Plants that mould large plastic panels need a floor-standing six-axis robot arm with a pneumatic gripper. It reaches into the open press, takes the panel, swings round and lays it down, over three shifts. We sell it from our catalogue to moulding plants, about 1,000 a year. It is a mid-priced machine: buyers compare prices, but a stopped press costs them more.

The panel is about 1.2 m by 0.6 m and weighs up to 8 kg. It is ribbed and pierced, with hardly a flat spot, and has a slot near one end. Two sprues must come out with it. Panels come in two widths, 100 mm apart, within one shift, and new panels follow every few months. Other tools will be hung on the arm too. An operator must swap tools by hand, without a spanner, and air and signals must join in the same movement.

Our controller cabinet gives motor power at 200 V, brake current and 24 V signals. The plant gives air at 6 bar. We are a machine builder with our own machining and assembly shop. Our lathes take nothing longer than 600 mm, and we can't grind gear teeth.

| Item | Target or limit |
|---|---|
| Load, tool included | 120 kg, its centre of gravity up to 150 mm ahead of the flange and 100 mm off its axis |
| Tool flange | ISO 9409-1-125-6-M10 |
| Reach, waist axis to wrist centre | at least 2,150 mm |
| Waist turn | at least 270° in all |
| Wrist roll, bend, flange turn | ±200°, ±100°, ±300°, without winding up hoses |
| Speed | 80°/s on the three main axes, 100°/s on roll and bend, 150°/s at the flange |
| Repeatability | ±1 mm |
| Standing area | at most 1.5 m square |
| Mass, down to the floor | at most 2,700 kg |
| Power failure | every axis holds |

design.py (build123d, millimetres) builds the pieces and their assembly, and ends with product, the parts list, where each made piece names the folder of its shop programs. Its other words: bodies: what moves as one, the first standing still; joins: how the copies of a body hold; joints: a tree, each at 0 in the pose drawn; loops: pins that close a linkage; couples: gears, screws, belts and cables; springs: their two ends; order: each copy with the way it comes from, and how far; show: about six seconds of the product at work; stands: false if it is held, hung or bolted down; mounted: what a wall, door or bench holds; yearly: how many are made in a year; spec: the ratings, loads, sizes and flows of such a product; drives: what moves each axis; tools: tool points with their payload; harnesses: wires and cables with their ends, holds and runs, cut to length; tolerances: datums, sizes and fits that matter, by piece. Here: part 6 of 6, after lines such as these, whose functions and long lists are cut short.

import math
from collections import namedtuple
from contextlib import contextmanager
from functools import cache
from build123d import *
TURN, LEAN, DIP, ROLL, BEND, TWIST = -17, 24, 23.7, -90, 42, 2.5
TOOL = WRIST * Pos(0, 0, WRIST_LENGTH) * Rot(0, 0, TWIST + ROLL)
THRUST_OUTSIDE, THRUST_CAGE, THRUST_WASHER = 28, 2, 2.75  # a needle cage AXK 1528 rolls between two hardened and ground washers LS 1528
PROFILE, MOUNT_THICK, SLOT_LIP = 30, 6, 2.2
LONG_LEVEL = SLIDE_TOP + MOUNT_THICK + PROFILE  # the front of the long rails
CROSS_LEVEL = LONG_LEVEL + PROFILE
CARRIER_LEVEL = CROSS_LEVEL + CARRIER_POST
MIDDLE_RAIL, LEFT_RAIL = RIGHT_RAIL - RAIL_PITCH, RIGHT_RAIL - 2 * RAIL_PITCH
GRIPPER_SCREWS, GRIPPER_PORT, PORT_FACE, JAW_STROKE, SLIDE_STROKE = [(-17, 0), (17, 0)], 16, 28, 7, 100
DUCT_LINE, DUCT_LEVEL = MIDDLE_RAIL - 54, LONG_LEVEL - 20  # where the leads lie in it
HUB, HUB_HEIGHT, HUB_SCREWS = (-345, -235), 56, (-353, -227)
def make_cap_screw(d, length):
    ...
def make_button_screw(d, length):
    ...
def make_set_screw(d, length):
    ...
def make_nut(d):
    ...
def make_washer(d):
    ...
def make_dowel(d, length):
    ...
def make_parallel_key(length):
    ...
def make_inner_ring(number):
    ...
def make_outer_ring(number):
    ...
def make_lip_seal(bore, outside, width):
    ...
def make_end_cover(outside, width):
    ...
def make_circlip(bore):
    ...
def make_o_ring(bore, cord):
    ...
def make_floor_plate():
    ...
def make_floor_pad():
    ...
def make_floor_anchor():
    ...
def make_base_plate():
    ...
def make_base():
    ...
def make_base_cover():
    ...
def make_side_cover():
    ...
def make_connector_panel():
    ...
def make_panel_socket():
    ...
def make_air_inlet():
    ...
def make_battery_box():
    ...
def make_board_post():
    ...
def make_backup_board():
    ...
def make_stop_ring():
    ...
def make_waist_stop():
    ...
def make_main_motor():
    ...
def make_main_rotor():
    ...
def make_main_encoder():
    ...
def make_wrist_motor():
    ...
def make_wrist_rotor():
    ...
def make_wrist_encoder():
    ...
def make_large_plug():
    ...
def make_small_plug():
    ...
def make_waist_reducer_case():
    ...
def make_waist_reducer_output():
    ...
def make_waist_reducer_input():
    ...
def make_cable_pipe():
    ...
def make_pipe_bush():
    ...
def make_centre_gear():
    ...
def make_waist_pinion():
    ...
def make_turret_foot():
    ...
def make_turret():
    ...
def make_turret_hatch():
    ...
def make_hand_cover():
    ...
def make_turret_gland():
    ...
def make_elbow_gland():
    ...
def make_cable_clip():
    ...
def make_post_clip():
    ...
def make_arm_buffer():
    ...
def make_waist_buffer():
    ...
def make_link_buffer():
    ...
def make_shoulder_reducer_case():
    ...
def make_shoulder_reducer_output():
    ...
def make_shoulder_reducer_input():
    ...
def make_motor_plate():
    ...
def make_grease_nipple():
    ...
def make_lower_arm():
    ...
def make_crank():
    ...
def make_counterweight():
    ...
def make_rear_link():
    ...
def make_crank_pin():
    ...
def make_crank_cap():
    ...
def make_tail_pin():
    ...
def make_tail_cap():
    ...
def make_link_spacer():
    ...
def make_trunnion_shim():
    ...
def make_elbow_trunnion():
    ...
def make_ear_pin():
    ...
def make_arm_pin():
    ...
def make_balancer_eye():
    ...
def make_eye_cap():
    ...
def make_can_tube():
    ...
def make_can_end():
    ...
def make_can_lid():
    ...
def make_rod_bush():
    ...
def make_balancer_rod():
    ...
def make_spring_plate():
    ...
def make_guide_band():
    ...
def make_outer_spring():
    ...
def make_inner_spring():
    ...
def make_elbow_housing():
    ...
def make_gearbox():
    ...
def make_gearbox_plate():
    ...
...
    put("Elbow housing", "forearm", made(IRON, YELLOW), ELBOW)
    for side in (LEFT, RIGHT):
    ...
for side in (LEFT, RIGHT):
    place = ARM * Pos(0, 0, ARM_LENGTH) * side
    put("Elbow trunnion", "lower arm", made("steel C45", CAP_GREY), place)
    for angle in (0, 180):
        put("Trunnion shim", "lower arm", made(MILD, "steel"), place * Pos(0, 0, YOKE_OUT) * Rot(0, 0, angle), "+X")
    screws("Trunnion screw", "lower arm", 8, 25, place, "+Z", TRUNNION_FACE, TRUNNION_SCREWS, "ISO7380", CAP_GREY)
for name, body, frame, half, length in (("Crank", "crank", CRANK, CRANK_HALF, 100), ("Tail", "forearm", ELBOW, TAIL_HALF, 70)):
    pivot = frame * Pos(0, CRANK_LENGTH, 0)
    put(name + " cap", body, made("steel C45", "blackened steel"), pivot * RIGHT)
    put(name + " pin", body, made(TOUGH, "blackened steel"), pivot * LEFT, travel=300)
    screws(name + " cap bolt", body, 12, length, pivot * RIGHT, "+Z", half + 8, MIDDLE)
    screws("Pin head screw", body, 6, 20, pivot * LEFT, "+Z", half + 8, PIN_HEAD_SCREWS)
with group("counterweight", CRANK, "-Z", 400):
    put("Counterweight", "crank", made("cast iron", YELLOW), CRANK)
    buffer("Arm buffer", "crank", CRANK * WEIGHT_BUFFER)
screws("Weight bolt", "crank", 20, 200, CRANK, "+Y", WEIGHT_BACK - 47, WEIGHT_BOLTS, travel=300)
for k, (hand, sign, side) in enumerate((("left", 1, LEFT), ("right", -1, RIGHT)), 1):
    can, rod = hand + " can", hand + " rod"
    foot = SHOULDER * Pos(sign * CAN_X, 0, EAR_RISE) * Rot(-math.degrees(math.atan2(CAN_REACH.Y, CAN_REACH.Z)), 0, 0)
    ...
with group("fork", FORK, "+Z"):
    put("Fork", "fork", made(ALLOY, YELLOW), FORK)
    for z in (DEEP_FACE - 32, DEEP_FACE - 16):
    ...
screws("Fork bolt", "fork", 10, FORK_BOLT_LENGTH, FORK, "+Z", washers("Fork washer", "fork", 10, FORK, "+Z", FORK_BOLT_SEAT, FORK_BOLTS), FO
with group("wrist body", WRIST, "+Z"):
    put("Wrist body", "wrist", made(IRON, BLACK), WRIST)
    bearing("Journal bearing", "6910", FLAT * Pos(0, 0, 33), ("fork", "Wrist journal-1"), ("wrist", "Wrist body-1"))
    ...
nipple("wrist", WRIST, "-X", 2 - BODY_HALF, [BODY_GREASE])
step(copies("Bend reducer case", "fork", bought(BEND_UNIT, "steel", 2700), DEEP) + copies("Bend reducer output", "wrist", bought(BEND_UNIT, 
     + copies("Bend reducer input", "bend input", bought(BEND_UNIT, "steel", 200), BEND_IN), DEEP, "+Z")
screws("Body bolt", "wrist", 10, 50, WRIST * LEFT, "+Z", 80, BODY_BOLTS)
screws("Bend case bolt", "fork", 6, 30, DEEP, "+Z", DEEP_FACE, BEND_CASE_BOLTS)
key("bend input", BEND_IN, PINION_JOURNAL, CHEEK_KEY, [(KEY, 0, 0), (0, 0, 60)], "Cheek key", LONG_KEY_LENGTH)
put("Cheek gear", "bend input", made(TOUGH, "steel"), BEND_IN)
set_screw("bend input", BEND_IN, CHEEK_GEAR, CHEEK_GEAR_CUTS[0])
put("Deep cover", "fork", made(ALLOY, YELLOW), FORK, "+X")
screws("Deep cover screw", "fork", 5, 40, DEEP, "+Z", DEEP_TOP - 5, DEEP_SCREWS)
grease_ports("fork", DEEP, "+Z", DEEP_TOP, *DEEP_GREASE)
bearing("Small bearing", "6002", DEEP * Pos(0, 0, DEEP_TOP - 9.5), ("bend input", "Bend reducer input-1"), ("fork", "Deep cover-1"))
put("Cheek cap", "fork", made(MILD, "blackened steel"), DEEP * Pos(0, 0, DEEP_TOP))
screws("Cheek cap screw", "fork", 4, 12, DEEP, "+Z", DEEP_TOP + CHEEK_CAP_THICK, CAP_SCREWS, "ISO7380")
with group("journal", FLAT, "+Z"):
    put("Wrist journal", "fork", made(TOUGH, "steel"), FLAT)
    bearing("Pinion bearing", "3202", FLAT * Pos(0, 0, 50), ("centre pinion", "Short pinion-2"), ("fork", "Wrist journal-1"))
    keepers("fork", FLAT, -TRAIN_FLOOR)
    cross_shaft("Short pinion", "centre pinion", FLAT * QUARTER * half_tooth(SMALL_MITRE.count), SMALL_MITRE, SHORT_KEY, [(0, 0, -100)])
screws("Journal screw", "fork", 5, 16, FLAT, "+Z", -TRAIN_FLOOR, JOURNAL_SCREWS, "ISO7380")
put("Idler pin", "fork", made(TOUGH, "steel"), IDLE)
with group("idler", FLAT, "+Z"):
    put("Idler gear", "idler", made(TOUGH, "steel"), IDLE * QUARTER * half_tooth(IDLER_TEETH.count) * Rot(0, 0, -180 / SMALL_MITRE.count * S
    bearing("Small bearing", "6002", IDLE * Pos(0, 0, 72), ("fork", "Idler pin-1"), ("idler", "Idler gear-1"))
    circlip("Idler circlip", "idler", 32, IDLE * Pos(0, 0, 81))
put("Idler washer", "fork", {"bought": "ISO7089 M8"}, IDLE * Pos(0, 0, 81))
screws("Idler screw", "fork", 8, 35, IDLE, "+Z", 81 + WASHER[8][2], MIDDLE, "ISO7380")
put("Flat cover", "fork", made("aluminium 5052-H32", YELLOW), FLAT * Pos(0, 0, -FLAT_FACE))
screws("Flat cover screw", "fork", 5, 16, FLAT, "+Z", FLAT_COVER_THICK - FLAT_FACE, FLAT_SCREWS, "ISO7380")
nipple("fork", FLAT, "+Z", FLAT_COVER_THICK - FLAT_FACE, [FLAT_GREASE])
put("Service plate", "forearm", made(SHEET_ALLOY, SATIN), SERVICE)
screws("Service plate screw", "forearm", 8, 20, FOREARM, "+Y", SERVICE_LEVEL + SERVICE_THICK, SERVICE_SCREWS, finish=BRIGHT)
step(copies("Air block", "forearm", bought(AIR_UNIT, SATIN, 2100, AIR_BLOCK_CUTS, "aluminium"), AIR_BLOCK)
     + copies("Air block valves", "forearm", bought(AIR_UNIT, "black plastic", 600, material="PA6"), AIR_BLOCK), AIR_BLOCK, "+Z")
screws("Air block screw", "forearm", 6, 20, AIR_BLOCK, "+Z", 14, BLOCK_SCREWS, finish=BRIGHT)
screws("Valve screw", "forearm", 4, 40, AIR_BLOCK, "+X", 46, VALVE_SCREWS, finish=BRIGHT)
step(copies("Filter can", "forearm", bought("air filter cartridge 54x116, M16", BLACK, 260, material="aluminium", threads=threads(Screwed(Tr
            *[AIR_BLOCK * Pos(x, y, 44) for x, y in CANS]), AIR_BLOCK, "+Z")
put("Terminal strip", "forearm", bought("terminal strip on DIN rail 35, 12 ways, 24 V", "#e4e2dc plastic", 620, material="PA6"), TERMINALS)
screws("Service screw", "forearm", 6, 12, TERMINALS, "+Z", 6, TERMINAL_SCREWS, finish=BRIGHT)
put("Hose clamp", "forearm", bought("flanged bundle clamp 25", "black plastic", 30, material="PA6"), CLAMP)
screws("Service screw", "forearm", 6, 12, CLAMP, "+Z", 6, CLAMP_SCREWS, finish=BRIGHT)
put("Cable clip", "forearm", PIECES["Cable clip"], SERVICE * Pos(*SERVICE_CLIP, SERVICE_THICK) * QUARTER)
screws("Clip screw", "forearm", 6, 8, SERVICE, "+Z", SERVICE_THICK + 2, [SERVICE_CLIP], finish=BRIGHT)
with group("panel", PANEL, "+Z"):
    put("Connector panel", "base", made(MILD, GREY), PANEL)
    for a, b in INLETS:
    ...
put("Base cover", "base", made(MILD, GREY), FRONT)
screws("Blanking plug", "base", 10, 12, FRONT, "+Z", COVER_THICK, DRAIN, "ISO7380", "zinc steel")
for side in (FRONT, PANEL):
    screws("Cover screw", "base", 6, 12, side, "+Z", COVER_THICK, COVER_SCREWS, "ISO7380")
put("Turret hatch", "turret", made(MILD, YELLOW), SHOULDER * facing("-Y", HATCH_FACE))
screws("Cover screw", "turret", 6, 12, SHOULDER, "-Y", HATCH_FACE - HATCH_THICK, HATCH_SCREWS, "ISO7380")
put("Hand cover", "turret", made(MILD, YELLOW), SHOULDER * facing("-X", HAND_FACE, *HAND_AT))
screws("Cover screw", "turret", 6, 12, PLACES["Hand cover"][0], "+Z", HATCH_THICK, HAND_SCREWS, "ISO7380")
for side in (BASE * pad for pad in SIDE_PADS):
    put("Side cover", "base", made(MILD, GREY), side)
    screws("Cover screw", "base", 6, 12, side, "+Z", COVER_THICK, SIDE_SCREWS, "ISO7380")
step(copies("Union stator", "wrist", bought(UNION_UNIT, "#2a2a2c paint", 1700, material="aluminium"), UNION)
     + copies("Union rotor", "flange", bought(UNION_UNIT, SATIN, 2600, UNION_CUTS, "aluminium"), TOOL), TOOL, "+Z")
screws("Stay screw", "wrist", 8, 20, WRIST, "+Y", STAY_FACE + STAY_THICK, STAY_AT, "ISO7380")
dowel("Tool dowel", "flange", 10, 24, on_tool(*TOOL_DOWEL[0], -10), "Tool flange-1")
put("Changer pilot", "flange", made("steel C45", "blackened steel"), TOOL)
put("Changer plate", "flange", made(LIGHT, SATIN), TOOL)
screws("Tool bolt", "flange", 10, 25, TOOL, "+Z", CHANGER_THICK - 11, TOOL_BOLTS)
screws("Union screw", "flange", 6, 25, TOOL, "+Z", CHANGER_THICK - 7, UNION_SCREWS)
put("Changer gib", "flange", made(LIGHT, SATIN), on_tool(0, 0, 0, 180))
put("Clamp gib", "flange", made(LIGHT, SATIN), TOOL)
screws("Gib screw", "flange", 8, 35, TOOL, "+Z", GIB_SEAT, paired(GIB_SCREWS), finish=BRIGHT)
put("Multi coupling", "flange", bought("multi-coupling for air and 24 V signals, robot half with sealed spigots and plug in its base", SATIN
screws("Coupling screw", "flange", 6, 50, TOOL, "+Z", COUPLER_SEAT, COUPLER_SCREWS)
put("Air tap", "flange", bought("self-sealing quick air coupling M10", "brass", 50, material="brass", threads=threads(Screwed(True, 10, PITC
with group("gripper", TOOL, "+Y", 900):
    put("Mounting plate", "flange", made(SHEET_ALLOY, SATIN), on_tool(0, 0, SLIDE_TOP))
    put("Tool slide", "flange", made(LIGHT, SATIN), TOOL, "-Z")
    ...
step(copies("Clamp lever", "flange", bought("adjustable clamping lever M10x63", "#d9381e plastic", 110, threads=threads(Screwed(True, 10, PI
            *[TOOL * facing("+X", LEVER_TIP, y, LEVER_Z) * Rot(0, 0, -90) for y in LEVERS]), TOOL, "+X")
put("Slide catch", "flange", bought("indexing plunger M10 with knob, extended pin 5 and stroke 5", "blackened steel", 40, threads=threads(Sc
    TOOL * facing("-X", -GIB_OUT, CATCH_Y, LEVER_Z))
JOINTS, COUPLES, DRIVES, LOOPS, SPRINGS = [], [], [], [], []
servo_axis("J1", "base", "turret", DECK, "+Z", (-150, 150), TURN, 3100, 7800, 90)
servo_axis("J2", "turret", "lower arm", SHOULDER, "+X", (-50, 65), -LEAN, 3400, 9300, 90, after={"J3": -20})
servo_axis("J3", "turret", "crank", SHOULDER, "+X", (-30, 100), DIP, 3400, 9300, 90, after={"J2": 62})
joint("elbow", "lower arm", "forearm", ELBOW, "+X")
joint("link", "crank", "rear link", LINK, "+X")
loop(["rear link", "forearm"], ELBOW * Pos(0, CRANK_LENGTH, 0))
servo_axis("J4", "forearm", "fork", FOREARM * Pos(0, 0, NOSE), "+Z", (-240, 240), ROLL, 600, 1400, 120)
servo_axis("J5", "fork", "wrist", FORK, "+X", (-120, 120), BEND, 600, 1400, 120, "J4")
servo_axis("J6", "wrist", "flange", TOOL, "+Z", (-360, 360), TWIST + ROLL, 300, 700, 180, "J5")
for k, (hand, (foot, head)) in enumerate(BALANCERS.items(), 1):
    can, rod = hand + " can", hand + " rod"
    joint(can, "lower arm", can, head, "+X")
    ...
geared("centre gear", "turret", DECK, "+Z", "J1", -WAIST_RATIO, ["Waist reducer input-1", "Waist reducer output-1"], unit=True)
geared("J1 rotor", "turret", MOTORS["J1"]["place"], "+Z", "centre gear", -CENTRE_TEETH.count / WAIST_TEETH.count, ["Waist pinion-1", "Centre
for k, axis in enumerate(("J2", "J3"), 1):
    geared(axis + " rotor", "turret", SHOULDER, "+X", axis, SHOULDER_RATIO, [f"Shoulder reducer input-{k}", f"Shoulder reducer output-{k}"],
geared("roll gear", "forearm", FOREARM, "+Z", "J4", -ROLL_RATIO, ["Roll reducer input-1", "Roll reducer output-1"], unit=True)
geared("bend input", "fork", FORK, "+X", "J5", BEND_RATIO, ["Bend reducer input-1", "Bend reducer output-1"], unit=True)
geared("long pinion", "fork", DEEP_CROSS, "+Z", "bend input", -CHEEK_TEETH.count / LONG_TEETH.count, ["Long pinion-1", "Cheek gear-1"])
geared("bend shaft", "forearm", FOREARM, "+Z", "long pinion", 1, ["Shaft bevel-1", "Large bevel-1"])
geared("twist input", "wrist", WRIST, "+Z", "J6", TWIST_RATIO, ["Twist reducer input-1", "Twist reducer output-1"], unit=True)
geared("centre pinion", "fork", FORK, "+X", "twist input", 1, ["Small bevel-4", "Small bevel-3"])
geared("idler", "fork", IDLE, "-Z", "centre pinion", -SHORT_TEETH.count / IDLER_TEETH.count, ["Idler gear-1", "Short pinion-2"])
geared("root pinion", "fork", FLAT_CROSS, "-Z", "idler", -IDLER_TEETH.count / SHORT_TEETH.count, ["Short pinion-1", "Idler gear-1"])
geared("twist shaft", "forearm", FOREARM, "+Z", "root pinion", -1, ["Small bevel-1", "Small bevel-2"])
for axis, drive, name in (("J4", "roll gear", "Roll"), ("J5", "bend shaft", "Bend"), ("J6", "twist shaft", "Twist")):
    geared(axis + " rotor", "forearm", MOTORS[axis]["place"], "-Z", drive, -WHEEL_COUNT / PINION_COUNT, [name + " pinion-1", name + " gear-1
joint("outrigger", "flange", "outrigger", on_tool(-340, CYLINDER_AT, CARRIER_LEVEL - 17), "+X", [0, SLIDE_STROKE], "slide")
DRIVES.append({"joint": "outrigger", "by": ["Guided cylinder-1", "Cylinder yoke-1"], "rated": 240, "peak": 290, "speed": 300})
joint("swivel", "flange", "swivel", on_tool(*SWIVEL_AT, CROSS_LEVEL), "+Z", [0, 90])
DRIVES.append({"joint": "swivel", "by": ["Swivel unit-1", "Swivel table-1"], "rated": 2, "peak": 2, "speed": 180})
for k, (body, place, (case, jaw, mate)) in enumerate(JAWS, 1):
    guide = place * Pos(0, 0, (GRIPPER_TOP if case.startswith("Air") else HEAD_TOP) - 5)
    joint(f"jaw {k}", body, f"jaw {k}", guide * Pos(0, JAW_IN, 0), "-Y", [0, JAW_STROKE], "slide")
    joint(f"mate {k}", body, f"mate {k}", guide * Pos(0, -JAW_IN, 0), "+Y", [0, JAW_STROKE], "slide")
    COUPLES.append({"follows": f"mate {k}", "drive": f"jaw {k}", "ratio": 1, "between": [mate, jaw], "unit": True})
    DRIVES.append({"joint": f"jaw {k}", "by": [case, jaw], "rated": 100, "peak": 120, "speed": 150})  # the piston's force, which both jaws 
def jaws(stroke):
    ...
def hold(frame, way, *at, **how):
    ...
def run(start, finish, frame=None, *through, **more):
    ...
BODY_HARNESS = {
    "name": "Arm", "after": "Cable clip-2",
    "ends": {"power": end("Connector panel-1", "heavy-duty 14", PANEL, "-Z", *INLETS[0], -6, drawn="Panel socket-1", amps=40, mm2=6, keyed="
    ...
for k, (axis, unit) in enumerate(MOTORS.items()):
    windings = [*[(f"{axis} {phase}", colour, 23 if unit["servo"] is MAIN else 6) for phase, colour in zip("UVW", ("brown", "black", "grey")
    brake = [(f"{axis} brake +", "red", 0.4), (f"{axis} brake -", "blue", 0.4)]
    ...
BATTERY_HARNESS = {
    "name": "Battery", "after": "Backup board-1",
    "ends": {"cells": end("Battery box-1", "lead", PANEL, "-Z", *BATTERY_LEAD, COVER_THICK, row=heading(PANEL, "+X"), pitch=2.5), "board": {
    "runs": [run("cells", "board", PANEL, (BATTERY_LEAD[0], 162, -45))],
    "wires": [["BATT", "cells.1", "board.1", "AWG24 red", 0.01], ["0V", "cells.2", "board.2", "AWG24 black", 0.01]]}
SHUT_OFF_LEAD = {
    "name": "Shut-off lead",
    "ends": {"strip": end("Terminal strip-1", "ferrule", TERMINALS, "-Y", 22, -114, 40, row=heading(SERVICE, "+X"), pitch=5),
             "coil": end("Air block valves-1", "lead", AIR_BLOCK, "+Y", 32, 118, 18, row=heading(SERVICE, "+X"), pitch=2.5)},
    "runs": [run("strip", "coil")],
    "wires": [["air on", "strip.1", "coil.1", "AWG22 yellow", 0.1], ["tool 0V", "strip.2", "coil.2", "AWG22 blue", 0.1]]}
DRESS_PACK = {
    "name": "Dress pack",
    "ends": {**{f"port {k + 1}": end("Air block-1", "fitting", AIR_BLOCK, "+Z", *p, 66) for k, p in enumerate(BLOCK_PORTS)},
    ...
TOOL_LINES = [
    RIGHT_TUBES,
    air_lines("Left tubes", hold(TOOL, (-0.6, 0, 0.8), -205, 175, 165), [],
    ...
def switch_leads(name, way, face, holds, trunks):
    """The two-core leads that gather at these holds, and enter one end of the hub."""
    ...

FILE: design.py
TOOL_LINES += [
    switch_leads("Upper switches", "+Y", HUB[1],
                 {"outrigger": hold(TOOL, "+Y", -490, 480, CARRIER_LEVEL - 4, tie="Outer carrier-1"), "left rail": hold(TOOL, "-Y", LEFT_RAIL, 470, LONG_LEVEL - PROFILE - 4, tie="Left rail-1"),
                  "top rail": hold(TOOL, "-X", -70, 507, CROSS_LEVEL - PROFILE / 2, tie="Top rail-1"), "middle rail": hold(TOOL, "-Y", MIDDLE_RAIL - 20, 450, LONG_LEVEL - PROFILE / 2, tie="Middle rail-1"),
                  "carrier": hold(TOOL, "-X", -120, 142, CARRIER_LEVEL - 4, tie="Left carrier-1"),
                  **{name: hold(TOOL, "-Y", DUCT_LINE, y, DUCT_LEVEL, tie="Wiring duct-1") for name, y in (("duct head", 283), ("duct middle", 31))}},
                 [run("outrigger", "left rail", TOOL, (-470, 540, 110), (-390, 570, 80), (-312, 535, 52), cover="white spiral"), run("left rail", "duct head", TOOL, (-270, 410, 45), (-222, 335, 66), cover="white spiral"),
                  run("top rail", "middle rail", TOOL, (-150, 503, 95), (-180, 485, 78), cover="white spiral"), run("middle rail", "duct head", TOOL, (-188, 370, 68), cover="white spiral"),
                  run("carrier", "duct middle", TOOL, (-200, 132, 108), (-234, 105, 80), (-218, 70, 68), cover="white spiral"),
                  *[{**run(*stretch), "in": "Wiring duct-1"} for stretch in (("duct head", "duct middle"), ("duct middle", "hub"))]]),
    switch_leads("Lower switches", "-Y", HUB[0], {"hub foot": hold(TOOL, "+Y", MIDDLE_RAIL - 18, -450, LONG_LEVEL - PROFILE / 2, tie="Middle rail-1")}, [run("hub foot", "hub")])]

if __name__ == "__main__":
    assembly = Compound(children=[
        PLACES["Floor plate"][0] * make_floor_plate(),  # Floor plate-1
        *[place * make_floor_pad() for place in PLACES["Floor pad"]],  # Floor pad
        *[place * make_floor_anchor() for place in PLACES["Floor anchor"]],  # Floor anchor
        PLACES["Base plate"][0] * make_base_plate(),  # Base plate-1
        *[place * make_washer(20) for place in PLACES["Base washer"]],  # Base washer
        *[place * make_cap_screw(20, 60) for place in PLACES["Plate bolt"]],  # Plate bolt
        *[place * make_dowel(20, 50) for place in PLACES["Locating pin"]],  # Locating pin
        PLACES["Base"][0] * make_base(),  # Base-1
        *[place * make_cap_screw(20, 65) for place in PLACES["Base bolt"]],  # Base bolt
        PLACES["Stop ring"][0] * make_stop_ring(),  # Stop ring-1
        *[place * make_button_screw(8, 25) for place in PLACES["Ring screw"]],  # Ring screw
        *[place * make_dowel(16, 60) for place in PLACES["Stop dowel"]],  # Stop dowel
        *[place * make_cap_screw(6, 10) for place in PLACES["Base plug"]],  # Base plug
        *[place * make_cap_screw(6, 12) for place in PLACES["Earth screw"]],  # Earth screw
        *[place * make_pipe_bush() for place in PLACES["Pipe bush"]],  # Pipe bush
        PLACES["Cable pipe"][0] * make_cable_pipe(),  # Cable pipe-1
        *[place * make_cap_screw(6, 20) for place in PLACES["Pipe screw"]],  # Pipe screw
        PLACES["Waist reducer case"][0] * make_waist_reducer_case(),  # Waist reducer case-1
        PLACES["Waist reducer output"][0] * make_waist_reducer_output(),  # Waist reducer output-1
        PLACES["Waist reducer input"][0] * make_waist_reducer_input(),  # Waist reducer input-1
        *[place * make_cap_screw(12, 50) for place in PLACES["Waist case bolt"]],  # Waist case bolt
        PLACES["Centre gear"][0] * make_centre_gear(),  # Centre gear-1
        *[place * make_cap_screw(8, 30) for place in PLACES["Centre gear screw"]],  # Centre gear screw
        PLACES["Centre bearing inner"][0] * make_inner_ring("61820"),  # Centre bearing inner-1
        PLACES["Centre bearing outer"][0] * make_outer_ring("61820"),  # Centre bearing outer-1
        PLACES["Waist O-ring"][0] * make_o_ring(345, 3),  # Waist O-ring-1
        PLACES["Turret foot"][0] * make_turret_foot(),  # Turret foot-1
        *[place * make_cap_screw(16, 70) for place in PLACES["Foot bolt"]],  # Foot bolt
        *[place * make_grease_nipple() for place in PLACES["Grease nipple"]],  # Grease nipple
        *[place * make_button_screw(8, 8) for place in PLACES["Relief plug"]],  # Relief plug
        PLACES["Pipe seal"][0] * make_lip_seal(100, 125, 12),  # Pipe seal-1
        PLACES["Waist stop"][0] * make_waist_stop(),  # Waist stop-1
        PLACES["Long stop bolt"][0] * make_cap_screw(16, 150),  # Long stop bolt-1
        PLACES["Short stop bolt"][0] * make_cap_screw(16, 90),  # Short stop bolt-1
        *[place * make_waist_buffer() for place in PLACES["Waist buffer"]],  # Waist buffer
        *[place * make_cap_screw(8, 20) for place in PLACES["Buffer screw"]],  # Buffer screw
        *[place * make_dowel(16, 40) for place in PLACES["Turret dowel"]],  # Turret dowel
        *[place * make_main_motor() for place in PLACES["Main motor"]],  # Main motor
        *[place * make_main_rotor() for place in PLACES["Main rotor"]],  # Main rotor
        *[place * make_main_encoder() for place in PLACES["Main encoder"]],  # Main encoder
        *[place * make_o_ring(110, 3) for place in PLACES["Main motor O-ring"]],  # Main motor O-ring
        PLACES["Waist pinion"][0] * make_waist_pinion(),  # Waist pinion-1
        PLACES["Set screw M6x10"][0] * make_set_screw(6, 10),  # Set screw M6x10-1
        *[place * make_cap_screw(12, 40) for place in PLACES["Main motor bolt"]],  # Main motor bolt
        PLACES["Turret"][0] * make_turret(),  # Turret-1
        *[place * make_cap_screw(16, 50) for place in PLACES["Turret bolt"]],  # Turret bolt
        *[place * make_large_plug() for place in PLACES["Large plug"]],  # Large plug
        *[place * make_small_plug() for place in PLACES["Small plug"]],  # Small plug
        *[place * make_turret_gland() for place in PLACES["Turret gland"]],  # Turret gland
        *[place * make_arm_buffer() for place in PLACES["Arm buffer"]],  # Arm buffer
        PLACES["Lower arm"][0] * make_lower_arm(),  # Lower arm-1
        PLACES["Hub bearing inner"][0] * make_inner_ring("61844-2RS"),  # Hub bearing inner-1
        PLACES["Hub bearing outer"][0] * make_outer_ring("61844-2RS"),  # Hub bearing outer-1
        *[place * make_keeper_screw() for place in PLACES["Keeper screw"]],  # Keeper screw
        PLACES["Link buffer"][0] * make_link_buffer(),  # Link buffer-1
        *[place * make_shoulder_reducer_case() for place in PLACES["Shoulder reducer case"]],  # Shoulder reducer case
        *[place * make_shoulder_reducer_output() for place in PLACES["Shoulder reducer output"]],  # Shoulder reducer output
        *[place * make_dowel(12, 28) for place in PLACES["Hub dowel"]],  # Hub dowel
        *[place * make_o_ring(245, 3) for place in PLACES["Reducer O-ring"]],  # Reducer O-ring
        *[place * make_cap_screw(12, 35) for place in PLACES["Shoulder case bolt"]],  # Shoulder case bolt
        *[place * make_cap_screw(16, 140) for place in PLACES["Hub bolt"]],  # Hub bolt
        *[place * make_motor_plate() for place in PLACES["Motor plate"]],  # Motor plate
        *[place * make_cap_screw(12, 80) for place in PLACES["Motor plate bolt"]],  # Motor plate bolt
        *[place * make_shoulder_reducer_input() for place in PLACES["Shoulder reducer input"]],  # Shoulder reducer input
        *[place * make_cap_screw(8, 100) for place in PLACES["Draw bolt"]],  # Draw bolt
        PLACES["Crank"][0] * make_crank(),  # Crank-1
        PLACES["Rear link"][0] * make_rear_link(),  # Rear link-1
        *[place * make_inner_ring("32008") for place in PLACES["Link bearing inner"]],  # Link bearing inner
        *[place * make_outer_ring("32008") for place in PLACES["Link bearing outer"]],  # Link bearing outer
        *[place * make_lip_seal(50, 68, 8) for place in PLACES["Link seal"]],  # Link seal
        *[place * make_link_spacer() for place in PLACES["Link spacer"]],  # Link spacer
        PLACES["Elbow housing"][0] * make_elbow_housing(),  # Elbow housing-1
        *[place * make_end_cover(85, 10) for place in PLACES["Elbow end cover"]],  # Elbow end cover
        *[place * make_inner_ring("32012") for place in PLACES["Elbow bearing inner"]],  # Elbow bearing inner
        *[place * make_outer_ring("32012") for place in PLACES["Elbow bearing outer"]],  # Elbow bearing outer
        *[place * make_lip_seal(70, 95, 10) for place in PLACES["Elbow seal"]],  # Elbow seal
        *[place * make_dowel(10, 24) for place in PLACES["Gearbox dowel"]],  # Gearbox dowel
        PLACES["Roll reducer case"][0] * make_roll_reducer_case(),  # Roll reducer case-1
        PLACES["Roll reducer output"][0] * make_roll_reducer_output(),  # Roll reducer output-1
        PLACES["Roll reducer input"][0] * make_roll_reducer_input(),  # Roll reducer input-1
        *[place * make_cap_screw(8, 40) for place in PLACES["Roll case bolt"]],  # Roll case bolt
        PLACES["Roll tube"][0] * make_roll_tube(),  # Roll tube-1
        PLACES["Roll flange"][0] * make_roll_flange(),  # Roll flange-1
        PLACES["Roll stub"][0] * make_roll_stub(),  # Roll stub-1
        *[place * make_cap_screw(10, 35) for place in PLACES["Roll flange bolt"]],  # Roll flange bolt
        PLACES["Pilot ring"][0] * make_pilot_ring(),  # Pilot ring-1
        PLACES["Forearm"][0] * make_forearm(),  # Forearm-1
        *[place * make_washer(12) for place in PLACES["Forearm washer"]],  # Forearm washer
        *[place * make_cap_screw(12, 45) for place in PLACES["Forearm bolt"]],  # Forearm bolt
        PLACES["Wrist neck"][0] * make_wrist_neck(),  # Wrist neck-1
        PLACES["Nose bearing inner"][0] * make_inner_ring("6020"),  # Nose bearing inner-1
        PLACES["Nose bearing outer"][0] * make_outer_ring("6020"),  # Nose bearing outer-1
        *[place * make_lip_seal(30, 47, 7) for place in PLACES["Shaft seal"]],  # Shaft seal
        PLACES["Nose ring"][0] * make_nose_ring(),  # Nose ring-1
        PLACES["Nose seal"][0] * make_lip_seal(110, 130, 8),  # Nose seal-1
        PLACES["Wrist collar"][0] * make_wrist_collar(),  # Wrist collar-1
        *[place * make_cap_screw(10, 120) for place in PLACES["Neck bolt"]],  # Neck bolt
        *[place * make_dowel(10, 28) for place in PLACES["Collar dowel"]],  # Collar dowel
        PLACES["Roll gear"][0] * make_roll_gear(),  # Roll gear-1
        *[place * make_cap_screw(6, 45) for place in PLACES["Roll gear screw"]],  # Roll gear screw
        PLACES["Bend shaft"][0] * make_bend_shaft(),  # Bend shaft-1
        *[place * make_circlip(30) for place in PLACES["Shaft circlip"]],  # Shaft circlip
        PLACES["Steady bush"][0] * make_steady_bush(),  # Steady bush-1
        *[place * make_o_ring(17.5, 1.5) for place in PLACES["Steady O-ring"]],  # Steady O-ring
        *[place * make_needle_bearing() for place in PLACES["Needle bearing"]],  # Needle bearing
        *[place * make_inner_ring("6006") for place in PLACES["Shaft bearing inner"]],  # Shaft bearing inner
        *[place * make_outer_ring("6006") for place in PLACES["Shaft bearing outer"]],  # Shaft bearing outer
        PLACES["Shaft spacer"][0] * make_shaft_spacer(),  # Shaft spacer-1
        *[place * make_parallel_key(12) for place in PLACES["Key"]],  # Key
        PLACES["Shaft bevel"][0] * make_shaft_bevel(),  # Shaft bevel-1
        *[place * make_set_screw(5, 10) for place in PLACES["Set screw M5x10"]],  # Set screw M5x10
        PLACES["Bend gear"][0] * make_bend_gear(),  # Bend gear-1
        PLACES["Thrust bearing"][0] * make_thrust_ring(THRUST_CAGE),  # Thrust bearing-1
        *[place * make_thrust_ring(THRUST_WASHER) for place in PLACES["Thrust washer"]],  # Thrust washer
        PLACES["Twist shaft"][0] * make_twist_shaft(),  # Twist shaft-1
        PLACES["Bevel thrust bearing"][0] * make_thrust_ring(THRUST_CAGE),  # Bevel thrust bearing-1
        *[place * make_small_bevel() for place in PLACES["Small bevel"]],  # Small bevel
        *[place * make_set_screw(5, 6) for place in PLACES["Set screw M5x6"]],  # Set screw M5x6
        PLACES["Twist gear"][0] * make_twist_gear(),  # Twist gear-1
        PLACES["Gearbox"][0] * make_gearbox(),  # Gearbox-1
        *[place * make_cap_screw(12, 45) for place in PLACES["Gearbox bolt"]],  # Gearbox bolt
        PLACES["Vent valve"][0] * make_vent_valve(),  # Vent valve-1
        *[place * make_dowel(8, 24) for place in PLACES["Plate dowel"]],  # Plate dowel
        PLACES["Gearbox plate"][0] * make_gearbox_plate(),  # Gearbox plate-1
        *[place * make_inner_ring("6002") for place in PLACES["Small bearing inner"]],  # Small bearing inner
        *[place * make_outer_ring("6002") for place in PLACES["Small bearing outer"]],  # Small bearing outer
        *[place * make_button_screw(8, 8) for place in PLACES["Oil plug"]],  # Oil plug
        *[place * make_cap_screw(8, 35) for place in PLACES["Gearbox plate screw"]],  # Gearbox plate screw
        *[place * make_wrist_motor() for place in PLACES["Wrist motor"]],  # Wrist motor
        *[place * make_wrist_rotor() for place in PLACES["Wrist rotor"]],  # Wrist rotor
        *[place * make_wrist_encoder() for place in PLACES["Wrist encoder"]],  # Wrist encoder
        *[place * make_o_ring(105, 3) for place in PLACES["Wrist motor O-ring"]],  # Wrist motor O-ring
        PLACES["Roll pinion"][0] * make_roll_pinion(),  # Roll pinion-1
        *[place * make_set_screw(6, 8) for place in PLACES["Set screw M6x8"]],  # Set screw M6x8
        *[place * make_cap_screw(8, 30) for place in PLACES["Wrist motor bolt"]],  # Wrist motor bolt
        PLACES["Bend pinion"][0] * make_bend_pinion(),  # Bend pinion-1
        PLACES["Twist pinion"][0] * make_twist_pinion(),  # Twist pinion-1
        PLACES["Cable post"][0] * make_cable_post(),  # Cable post-1
        PLACES["Post clip"][0] * make_post_clip(),  # Post clip-1
        *[place * make_cap_screw(6, 12) for place in PLACES["Service screw"]],  # Service screw
        PLACES["Elbow gland"][0] * make_elbow_gland(),  # Elbow gland-1
        *[place * make_cable_clip() for place in PLACES["Cable clip"]],  # Cable clip
        *[place * make_trunnion_shim() for place in PLACES["Trunnion shim"]],  # Trunnion shim
        *[place * make_elbow_trunnion() for place in PLACES["Elbow trunnion"]],  # Elbow trunnion
        *[place * make_button_screw(8, 25) for place in PLACES["Trunnion screw"]],  # Trunnion screw
        PLACES["Crank pin"][0] * make_crank_pin(),  # Crank pin-1
        *[place * make_cap_screw(6, 20) for place in PLACES["Pin head screw"]],  # Pin head screw
        PLACES["Crank cap"][0] * make_crank_cap(),  # Crank cap-1
        PLACES["Crank cap bolt"][0] * make_cap_screw(12, 100),  # Crank cap bolt-1
        PLACES["Tail pin"][0] * make_tail_pin(),  # Tail pin-1
        PLACES["Tail cap"][0] * make_tail_cap(),  # Tail cap-1
        PLACES["Tail cap bolt"][0] * make_cap_screw(12, 70),  # Tail cap bolt-1
        PLACES["Counterweight"][0] * make_counterweight(),  # Counterweight-1
        *[place * make_cap_screw(20, 200) for place in PLACES["Weight bolt"]],  # Weight bolt
        *[place * make_ear_pin() for place in PLACES["Ear pin"]],  # Ear pin
        *[place * make_cap_screw(8, 25) for place in PLACES["Balancer pin screw"]],  # Balancer pin screw
        *[place * make_arm_pin() for place in PLACES["Arm pin"]],  # Arm pin
        *[place * make_can_tube() for place in PLACES["Can tube"]],  # Can tube
        *[place * make_can_end() for place in PLACES["Can end"]],  # Can end
        *[place * make_rod_bush() for place in PLACES["Rod bush"]],  # Rod bush
        *[place * make_outer_spring() for place in PLACES["Outer spring"]],  # Outer spring
        *[place * make_inner_spring() for place in PLACES["Inner spring"]],  # Inner spring
        *[place * make_balancer_rod() for place in PLACES["Balancer rod"]],  # Balancer rod
        *[place * make_spring_plate() for place in PLACES["Spring plate"]],  # Spring plate
        *[place * make_nut(20) for place in PLACES["Rod nut"]],  # Rod nut
        *[place * make_guide_band() for place in PLACES["Guide band"]],  # Guide band
        *[place * make_can_lid() for place in PLACES["Can lid"]],  # Can lid
        *[place * make_set_screw(10, 12) for place in PLACES["Lid plug"]],  # Lid plug
        *[place * make_balancer_eye() for place in PLACES["Balancer eye"]],  # Balancer eye
        *[place * make_inner_ring("BS2-2206-2RS") for place in PLACES["Eye bearing inner"]],  # Eye bearing inner
        *[place * make_outer_ring("BS2-2206-2RS") for place in PLACES["Eye bearing outer"]],  # Eye bearing outer
        *[place * make_circlip(62) for place in PLACES["Eye circlip"]],  # Eye circlip
        *[place * make_eye_cap() for place in PLACES["Eye cap"]],  # Eye cap
        *[place * make_button_screw(10, 25) for place in PLACES["Eye cap screw"]],  # Eye cap screw
        PLACES["Fork"][0] * make_fork(),  # Fork-1
        *[place * make_inner_ring("3202") for place in PLACES["Pinion bearing inner"]],  # Pinion bearing inner
        *[place * make_outer_ring("3202") for place in PLACES["Pinion bearing outer"]],  # Pinion bearing outer
        PLACES["Long pinion"][0] * make_long_pinion(),  # Long pinion-1
        *[place * make_bevel_spacer() for place in PLACES["Bevel spacer"]],  # Bevel spacer
        PLACES["Large bevel"][0] * make_large_bevel(),  # Large bevel-1
        *[place * make_short_pinion() for place in PLACES["Short pinion"]],  # Short pinion
        *[place * make_dowel(5, 16) for place in PLACES["Cover dowel"]],  # Cover dowel
        *[place * make_washer(10) for place in PLACES["Fork washer"]],  # Fork washer
        *[place * make_cap_screw(10, 110) for place in PLACES["Fork bolt"]],  # Fork bolt
        PLACES["Wrist body"][0] * make_wrist_body(),  # Wrist body-1
        PLACES["Journal bearing inner"][0] * make_inner_ring("6910"),  # Journal bearing inner-1
        PLACES["Journal bearing outer"][0] * make_outer_ring("6910"),  # Journal bearing outer-1
        PLACES["Wrist quill"][0] * make_wrist_quill(),  # Wrist quill-1
        PLACES["Twist reducer case"][0] * make_twist_reducer_case(),  # Twist reducer case-1
        PLACES["Twist reducer output"][0] * make_twist_reducer_output(),  # Twist reducer output-1
        PLACES["Twist reducer input"][0] * make_twist_reducer_input(),  # Twist reducer input-1
        *[place * make_cap_screw(6, 50) for place in PLACES["Twist case bolt"]],  # Twist case bolt
        PLACES["Tool flange"][0] * make_tool_flange(),  # Tool flange-1
        *[place * make_cap_screw(10, 25) for place in PLACES["Flange bolt"]],  # Flange bolt
        PLACES["Bend reducer case"][0] * make_bend_reducer_case(),  # Bend reducer case-1
        PLACES["Bend reducer output"][0] * make_bend_reducer_output(),  # Bend reducer output-1
        PLACES["Bend reducer input"][0] * make_bend_reducer_input(),  # Bend reducer input-1
        *[place * make_cap_screw(10, 50) for place in PLACES["Body bolt"]],  # Body bolt
        *[place * make_cap_screw(6, 30) for place in PLACES["Bend case bolt"]],  # Bend case bolt
        PLACES["Cheek key"][0] * make_parallel_key(20),  # Cheek key-1
        PLACES["Cheek gear"][0] * make_cheek_gear(),  # Cheek gear-1
        PLACES["Deep cover"][0] * make_deep_cover(),  # Deep cover-1
        *[place * make_cap_screw(5, 40) for place in PLACES["Deep cover screw"]],  # Deep cover screw
        PLACES["Cheek cap"][0] * make_cheek_cap(),  # Cheek cap-1
        *[place * make_button_screw(4, 12) for place in PLACES["Cheek cap screw"]],  # Cheek cap screw
        PLACES["Wrist journal"][0] * make_wrist_journal(),  # Wrist journal-1
        *[place * make_button_screw(5, 16) for place in PLACES["Journal screw"]],  # Journal screw
        PLACES["Idler pin"][0] * make_idler_pin(),  # Idler pin-1
        PLACES["Idler gear"][0] * make_idler_gear(),  # Idler gear-1
        PLACES["Idler circlip"][0] * make_circlip(32),  # Idler circlip-1
        PLACES["Idler washer"][0] * make_washer(8),  # Idler washer-1
        PLACES["Idler screw"][0] * make_button_screw(8, 35),  # Idler screw-1
        PLACES["Flat cover"][0] * make_flat_cover(),  # Flat cover-1
        *[place * make_button_screw(5, 16) for place in PLACES["Flat cover screw"]],  # Flat cover screw
        PLACES["Service plate"][0] * make_service_plate(),  # Service plate-1
        *[place * make_cap_screw(8, 20) for place in PLACES["Service plate screw"]],  # Service plate screw
        PLACES["Air block"][0] * make_air_block(),  # Air block-1
        PLACES["Air block valves"][0] * make_air_block_valves(),  # Air block valves-1
        *[place * make_cap_screw(6, 20) for place in PLACES["Air block screw"]],  # Air block screw
        *[place * make_cap_screw(4, 40) for place in PLACES["Valve screw"]],  # Valve screw
        *[place * make_filter_can() for place in PLACES["Filter can"]],  # Filter can
        PLACES["Terminal strip"][0] * make_terminal_strip(),  # Terminal strip-1
        PLACES["Hose clamp"][0] * make_hose_clamp(),  # Hose clamp-1
        PLACES["Clip screw"][0] * make_cap_screw(6, 8),  # Clip screw-1
        PLACES["Connector panel"][0] * make_connector_panel(),  # Connector panel-1
        *[place * make_panel_socket() for place in PLACES["Panel socket"]],  # Panel socket
        *[place * make_cap_screw(4, 10) for place in PLACES["Panel screw"]],  # Panel screw
        PLACES["Air inlet"][0] * make_air_inlet(),  # Air inlet-1
        PLACES["Inlet nut"][0] * make_nut(10),  # Inlet nut-1
        PLACES["Earth stud"][0] * make_cap_screw(6, 16),  # Earth stud-1
        PLACES["Earth nut"][0] * make_nut(6),  # Earth nut-1
        PLACES["Battery box"][0] * make_battery_box(),  # Battery box-1
        *[place * make_board_post() for place in PLACES["Board post"]],  # Board post
        PLACES["Backup board"][0] * make_backup_board(),  # Backup board-1
        *[place * make_cap_screw(3, 6) for place in PLACES["Board screw"]],  # Board screw
        PLACES["Base cover"][0] * make_base_cover(),  # Base cover-1
        PLACES["Blanking plug"][0] * make_button_screw(10, 12),  # Blanking plug-1
        *[place * make_button_screw(6, 12) for place in PLACES["Cover screw"]],  # Cover screw
        PLACES["Turret hatch"][0] * make_turret_hatch(),  # Turret hatch-1
        PLACES["Hand cover"][0] * make_hand_cover(),  # Hand cover-1
        *[place * make_side_cover() for place in PLACES["Side cover"]],  # Side cover
        PLACES["Union stator"][0] * make_union_stator(),  # Union stator-1

        PLACES["Union rotor"][0] * make_union_rotor(),  # Union rotor-1
        PLACES["Stay screw"][0] * make_button_screw(8, 20),  # Stay screw-1
        PLACES["Tool dowel"][0] * make_dowel(10, 24),  # Tool dowel-1
        PLACES["Changer pilot"][0] * make_changer_pilot(),  # Changer pilot-1
        PLACES["Changer plate"][0] * make_changer_plate(),  # Changer plate-1
        *[place * make_cap_screw(10, 25) for place in PLACES["Tool bolt"]],  # Tool bolt
        *[place * make_cap_screw(6, 25) for place in PLACES["Union screw"]],  # Union screw
        PLACES["Changer gib"][0] * make_changer_gib(),  # Changer gib-1
        PLACES["Clamp gib"][0] * make_clamp_gib(),  # Clamp gib-1
        *[place * make_cap_screw(8, 35) for place in PLACES["Gib screw"]],  # Gib screw
        PLACES["Multi coupling"][0] * make_multi_coupling(),  # Multi coupling-1
        *[place * make_cap_screw(6, 50) for place in PLACES["Coupling screw"]],  # Coupling screw
        PLACES["Air tap"][0] * make_air_tap(),  # Air tap-1
        PLACES["Mounting plate"][0] * make_mounting_plate(),  # Mounting plate-1
        PLACES["Tool slide"][0] * make_tool_slide(),  # Tool slide-1
        *[place * make_cap_screw(8, 20) for place in PLACES["Slide screw"]],  # Slide screw
        PLACES["Right rail"][0] * make_right_rail(),  # Right rail-1
        *[place * make_slot_nut() for place in PLACES["Slot nut"]],  # Slot nut
        *[place * make_rail_cap() for place in PLACES["Rail cap"]],  # Rail cap
        PLACES["Middle rail"][0] * make_middle_rail(),  # Middle rail-1
        PLACES["Left rail"][0] * make_left_rail(),  # Left rail-1
        *[place * make_cap_screw(5, 12) for place in PLACES["Frame screw M5x12"]],  # Frame screw M5x12
        PLACES["Tool coupling"][0] * make_tool_coupling(),  # Tool coupling-1
        *[place * make_cap_screw(6, 45) for place in PLACES["Tool coupling screw"]],  # Tool coupling screw
        PLACES["Wiring duct"][0] * make_wiring_duct(),  # Wiring duct-1
        PLACES["Sensor hub"][0] * make_sensor_hub(),  # Sensor hub-1
        *[place * make_cap_screw(5, 10) for place in PLACES["Frame screw M5x10"]],  # Frame screw M5x10
        PLACES["Top rail"][0] * make_top_rail(),  # Top rail-1
        PLACES["Swivel rail"][0] * make_swivel_rail(),  # Swivel rail-1
        PLACES["Carrier rail"][0] * make_carrier_rail(),  # Carrier rail-1
        PLACES["Locator rail"][0] * make_locator_rail(),  # Locator rail-1
        PLACES["Bottom rail"][0] * make_bottom_rail(),  # Bottom rail-1
        *[place * make_cross_plate() for place in PLACES["Cross plate"]],  # Cross plate
        *[place * make_cap_screw(5, 40) for place in PLACES["Frame screw M5x40"]],  # Frame screw M5x40
        PLACES["Air manifold"][0] * make_air_manifold("Air manifold"),  # Air manifold-1
        PLACES["Left manifold"][0] * make_air_manifold("Left manifold"),  # Left manifold-1
        PLACES["Bottom manifold"][0] * make_air_manifold("Bottom manifold"),  # Bottom manifold-1
        *[place * make_cap_screw(5, 25) for place in PLACES["Frame screw M5x25"]],  # Frame screw M5x25
        PLACES["Throttle block"][0] * make_throttle_block(),  # Throttle block-1
        PLACES["Valve box"][0] * make_valve_box(),  # Valve box-1
        PLACES["Valve island"][0] * make_valve_island(),  # Valve island-1
        *[place * make_cap_screw(4, 14) for place in PLACES["Island screw"]],  # Island screw
        PLACES["Valve box lid"][0] * make_valve_box_lid(),  # Valve box lid-1
        *[place * make_cap_screw(4, 25) for place in PLACES["Lid screw"]],  # Lid screw
        PLACES["Swivel bracket"][0] * make_swivel_bracket(),  # Swivel bracket-1
        PLACES["Swivel unit"][0] * make_swivel_unit(),  # Swivel unit-1
        PLACES["Swivel table"][0] * make_swivel_table(),  # Swivel table-1
        *[place * make_speed_controller() for place in PLACES["Speed controller"]],  # Speed controller
        PLACES["Swivel quadrant"][0] * make_swivel_quadrant(),  # Swivel quadrant-1
        *[place * make_bar_post() for place in PLACES["Bar post"]],  # Bar post
        PLACES["Turn bar"][0] * make_turn_bar(),  # Turn bar-1
        *[place * make_cap_screw(5, 60) for place in PLACES["Bar screw"]],  # Bar screw
        *[place * make_cap_screw(5, 16) for place in PLACES["Frame screw M5x16"]],  # Frame screw M5x16
        *[place * make_carrier_post() for place in PLACES["Carrier post"]],  # Carrier post
        PLACES["Left carrier"][0] * make_left_carrier(),  # Left carrier-1
        PLACES["Guided cylinder"][0] * make_guided_cylinder(),  # Guided cylinder-1
        PLACES["Cylinder yoke"][0] * make_cylinder_yoke(),  # Cylinder yoke-1
        PLACES["Right carrier"][0] * make_right_carrier(),  # Right carrier-1
        PLACES["Outer carrier"][0] * make_outer_carrier(),  # Outer carrier-1
        *[place * make_air_gripper() for place in PLACES["Air gripper"]],  # Air gripper
        *[place * make_gripper_jaw() for place in PLACES["Gripper jaw"]],  # Gripper jaw
        *[place * make_plain_jaw() for place in PLACES["Plain jaw"]],  # Plain jaw
        *[place * make_finger_tip() for place in PLACES["Finger tip"]],  # Finger tip
        *[place * make_cap_screw(4, 12) for place in PLACES["Gripper screw"]],  # Gripper screw
        *[place * make_holder_arm() for place in PLACES["Holder arm"]],  # Holder arm
        *[place * make_stem_clamp() for place in PLACES["Stem clamp"]],  # Stem clamp
        *[place * make_cap_screw(5, 30) for place in PLACES["Frame screw M5x30"]],  # Frame screw M5x30
        *[place * make_holder_stem() for place in PLACES["Holder stem"]],  # Holder stem
        PLACES["Part sensor"][0] * make_part_sensor(),  # Part sensor-1
        *[place * make_locator_block() for place in PLACES["Locator block"]],  # Locator block
        *[place * make_head_gripper() for place in PLACES["Head gripper"]],  # Head gripper
        *[place * make_head_jaw() for place in PLACES["Head jaw"]],  # Head jaw
        *[place * make_notched_jaw() for place in PLACES["Notched jaw"]],  # Notched jaw
        *[place * make_clamp_lever() for place in PLACES["Clamp lever"]],  # Clamp lever
        PLACES["Slide catch"][0] * make_slide_catch(),  # Slide catch-1
    ])

product = {
    "name": "Six-axis parallel-link robot with pneumatic gripper",
    "yearly": 1000,
    "pieces": PIECES, "bodies": BODIES, "joins": JOINS, "order": ORDER[0],
    "joints": JOINTS, "loops": LOOPS, "couples": COUPLES, "springs": SPRINGS, "drives": DRIVES,
    "harnesses": [BODY_HARNESS, BATTERY_HARNESS, SHUT_OFF_LEAD, DRESS_PACK, *TOOL_LINES],
    "tools": [{"on": "Tool flange-1", "at": point(TOOL), "payload_kg": 120}],  # changer and gripper are part of it
    "tolerances": {"together": [["Stop ring", "Base"]]},  # the stop's dowel holes are reamed through the ring once it is screwed down
    "stands": False, "mounted": FLOOR_ANCHORS + ["Floor plate-1"],
    "show": [
        {"move": {"J1": 17, "J2": 40, "J3": -18, "J5": -BEND, "J6": -TWIST}, "seconds": 1.4},
        {"move": {**jaws(JAW_STROKE), "swivel": 90}, "seconds": 0.4},
        {"move": {"J2": 5, "J3": -34, "outrigger": SLIDE_STROKE}, "seconds": 1},
        {"move": {"J1": 105, "J2": 45, "J3": 0, "J4": -ROLL, "J5": DIP - 90 - BEND, "J6": -120}, "seconds": 1.8},
        {"move": {**jaws(0), "swivel": 0}, "seconds": 0.4},
        {"move": {"J1": 0, "J2": 0, "J3": 0, "J4": 0, "J5": 0, "J6": 0, "outrigger": 0}, "seconds": 1.8}],
    "spec": {"grams": 1600000 + 640000 + 30000,  # the arm, and by estimate its two floor plates and the gripper
             "mates": [["Tool flange-1", "PCD 125"]]},
}
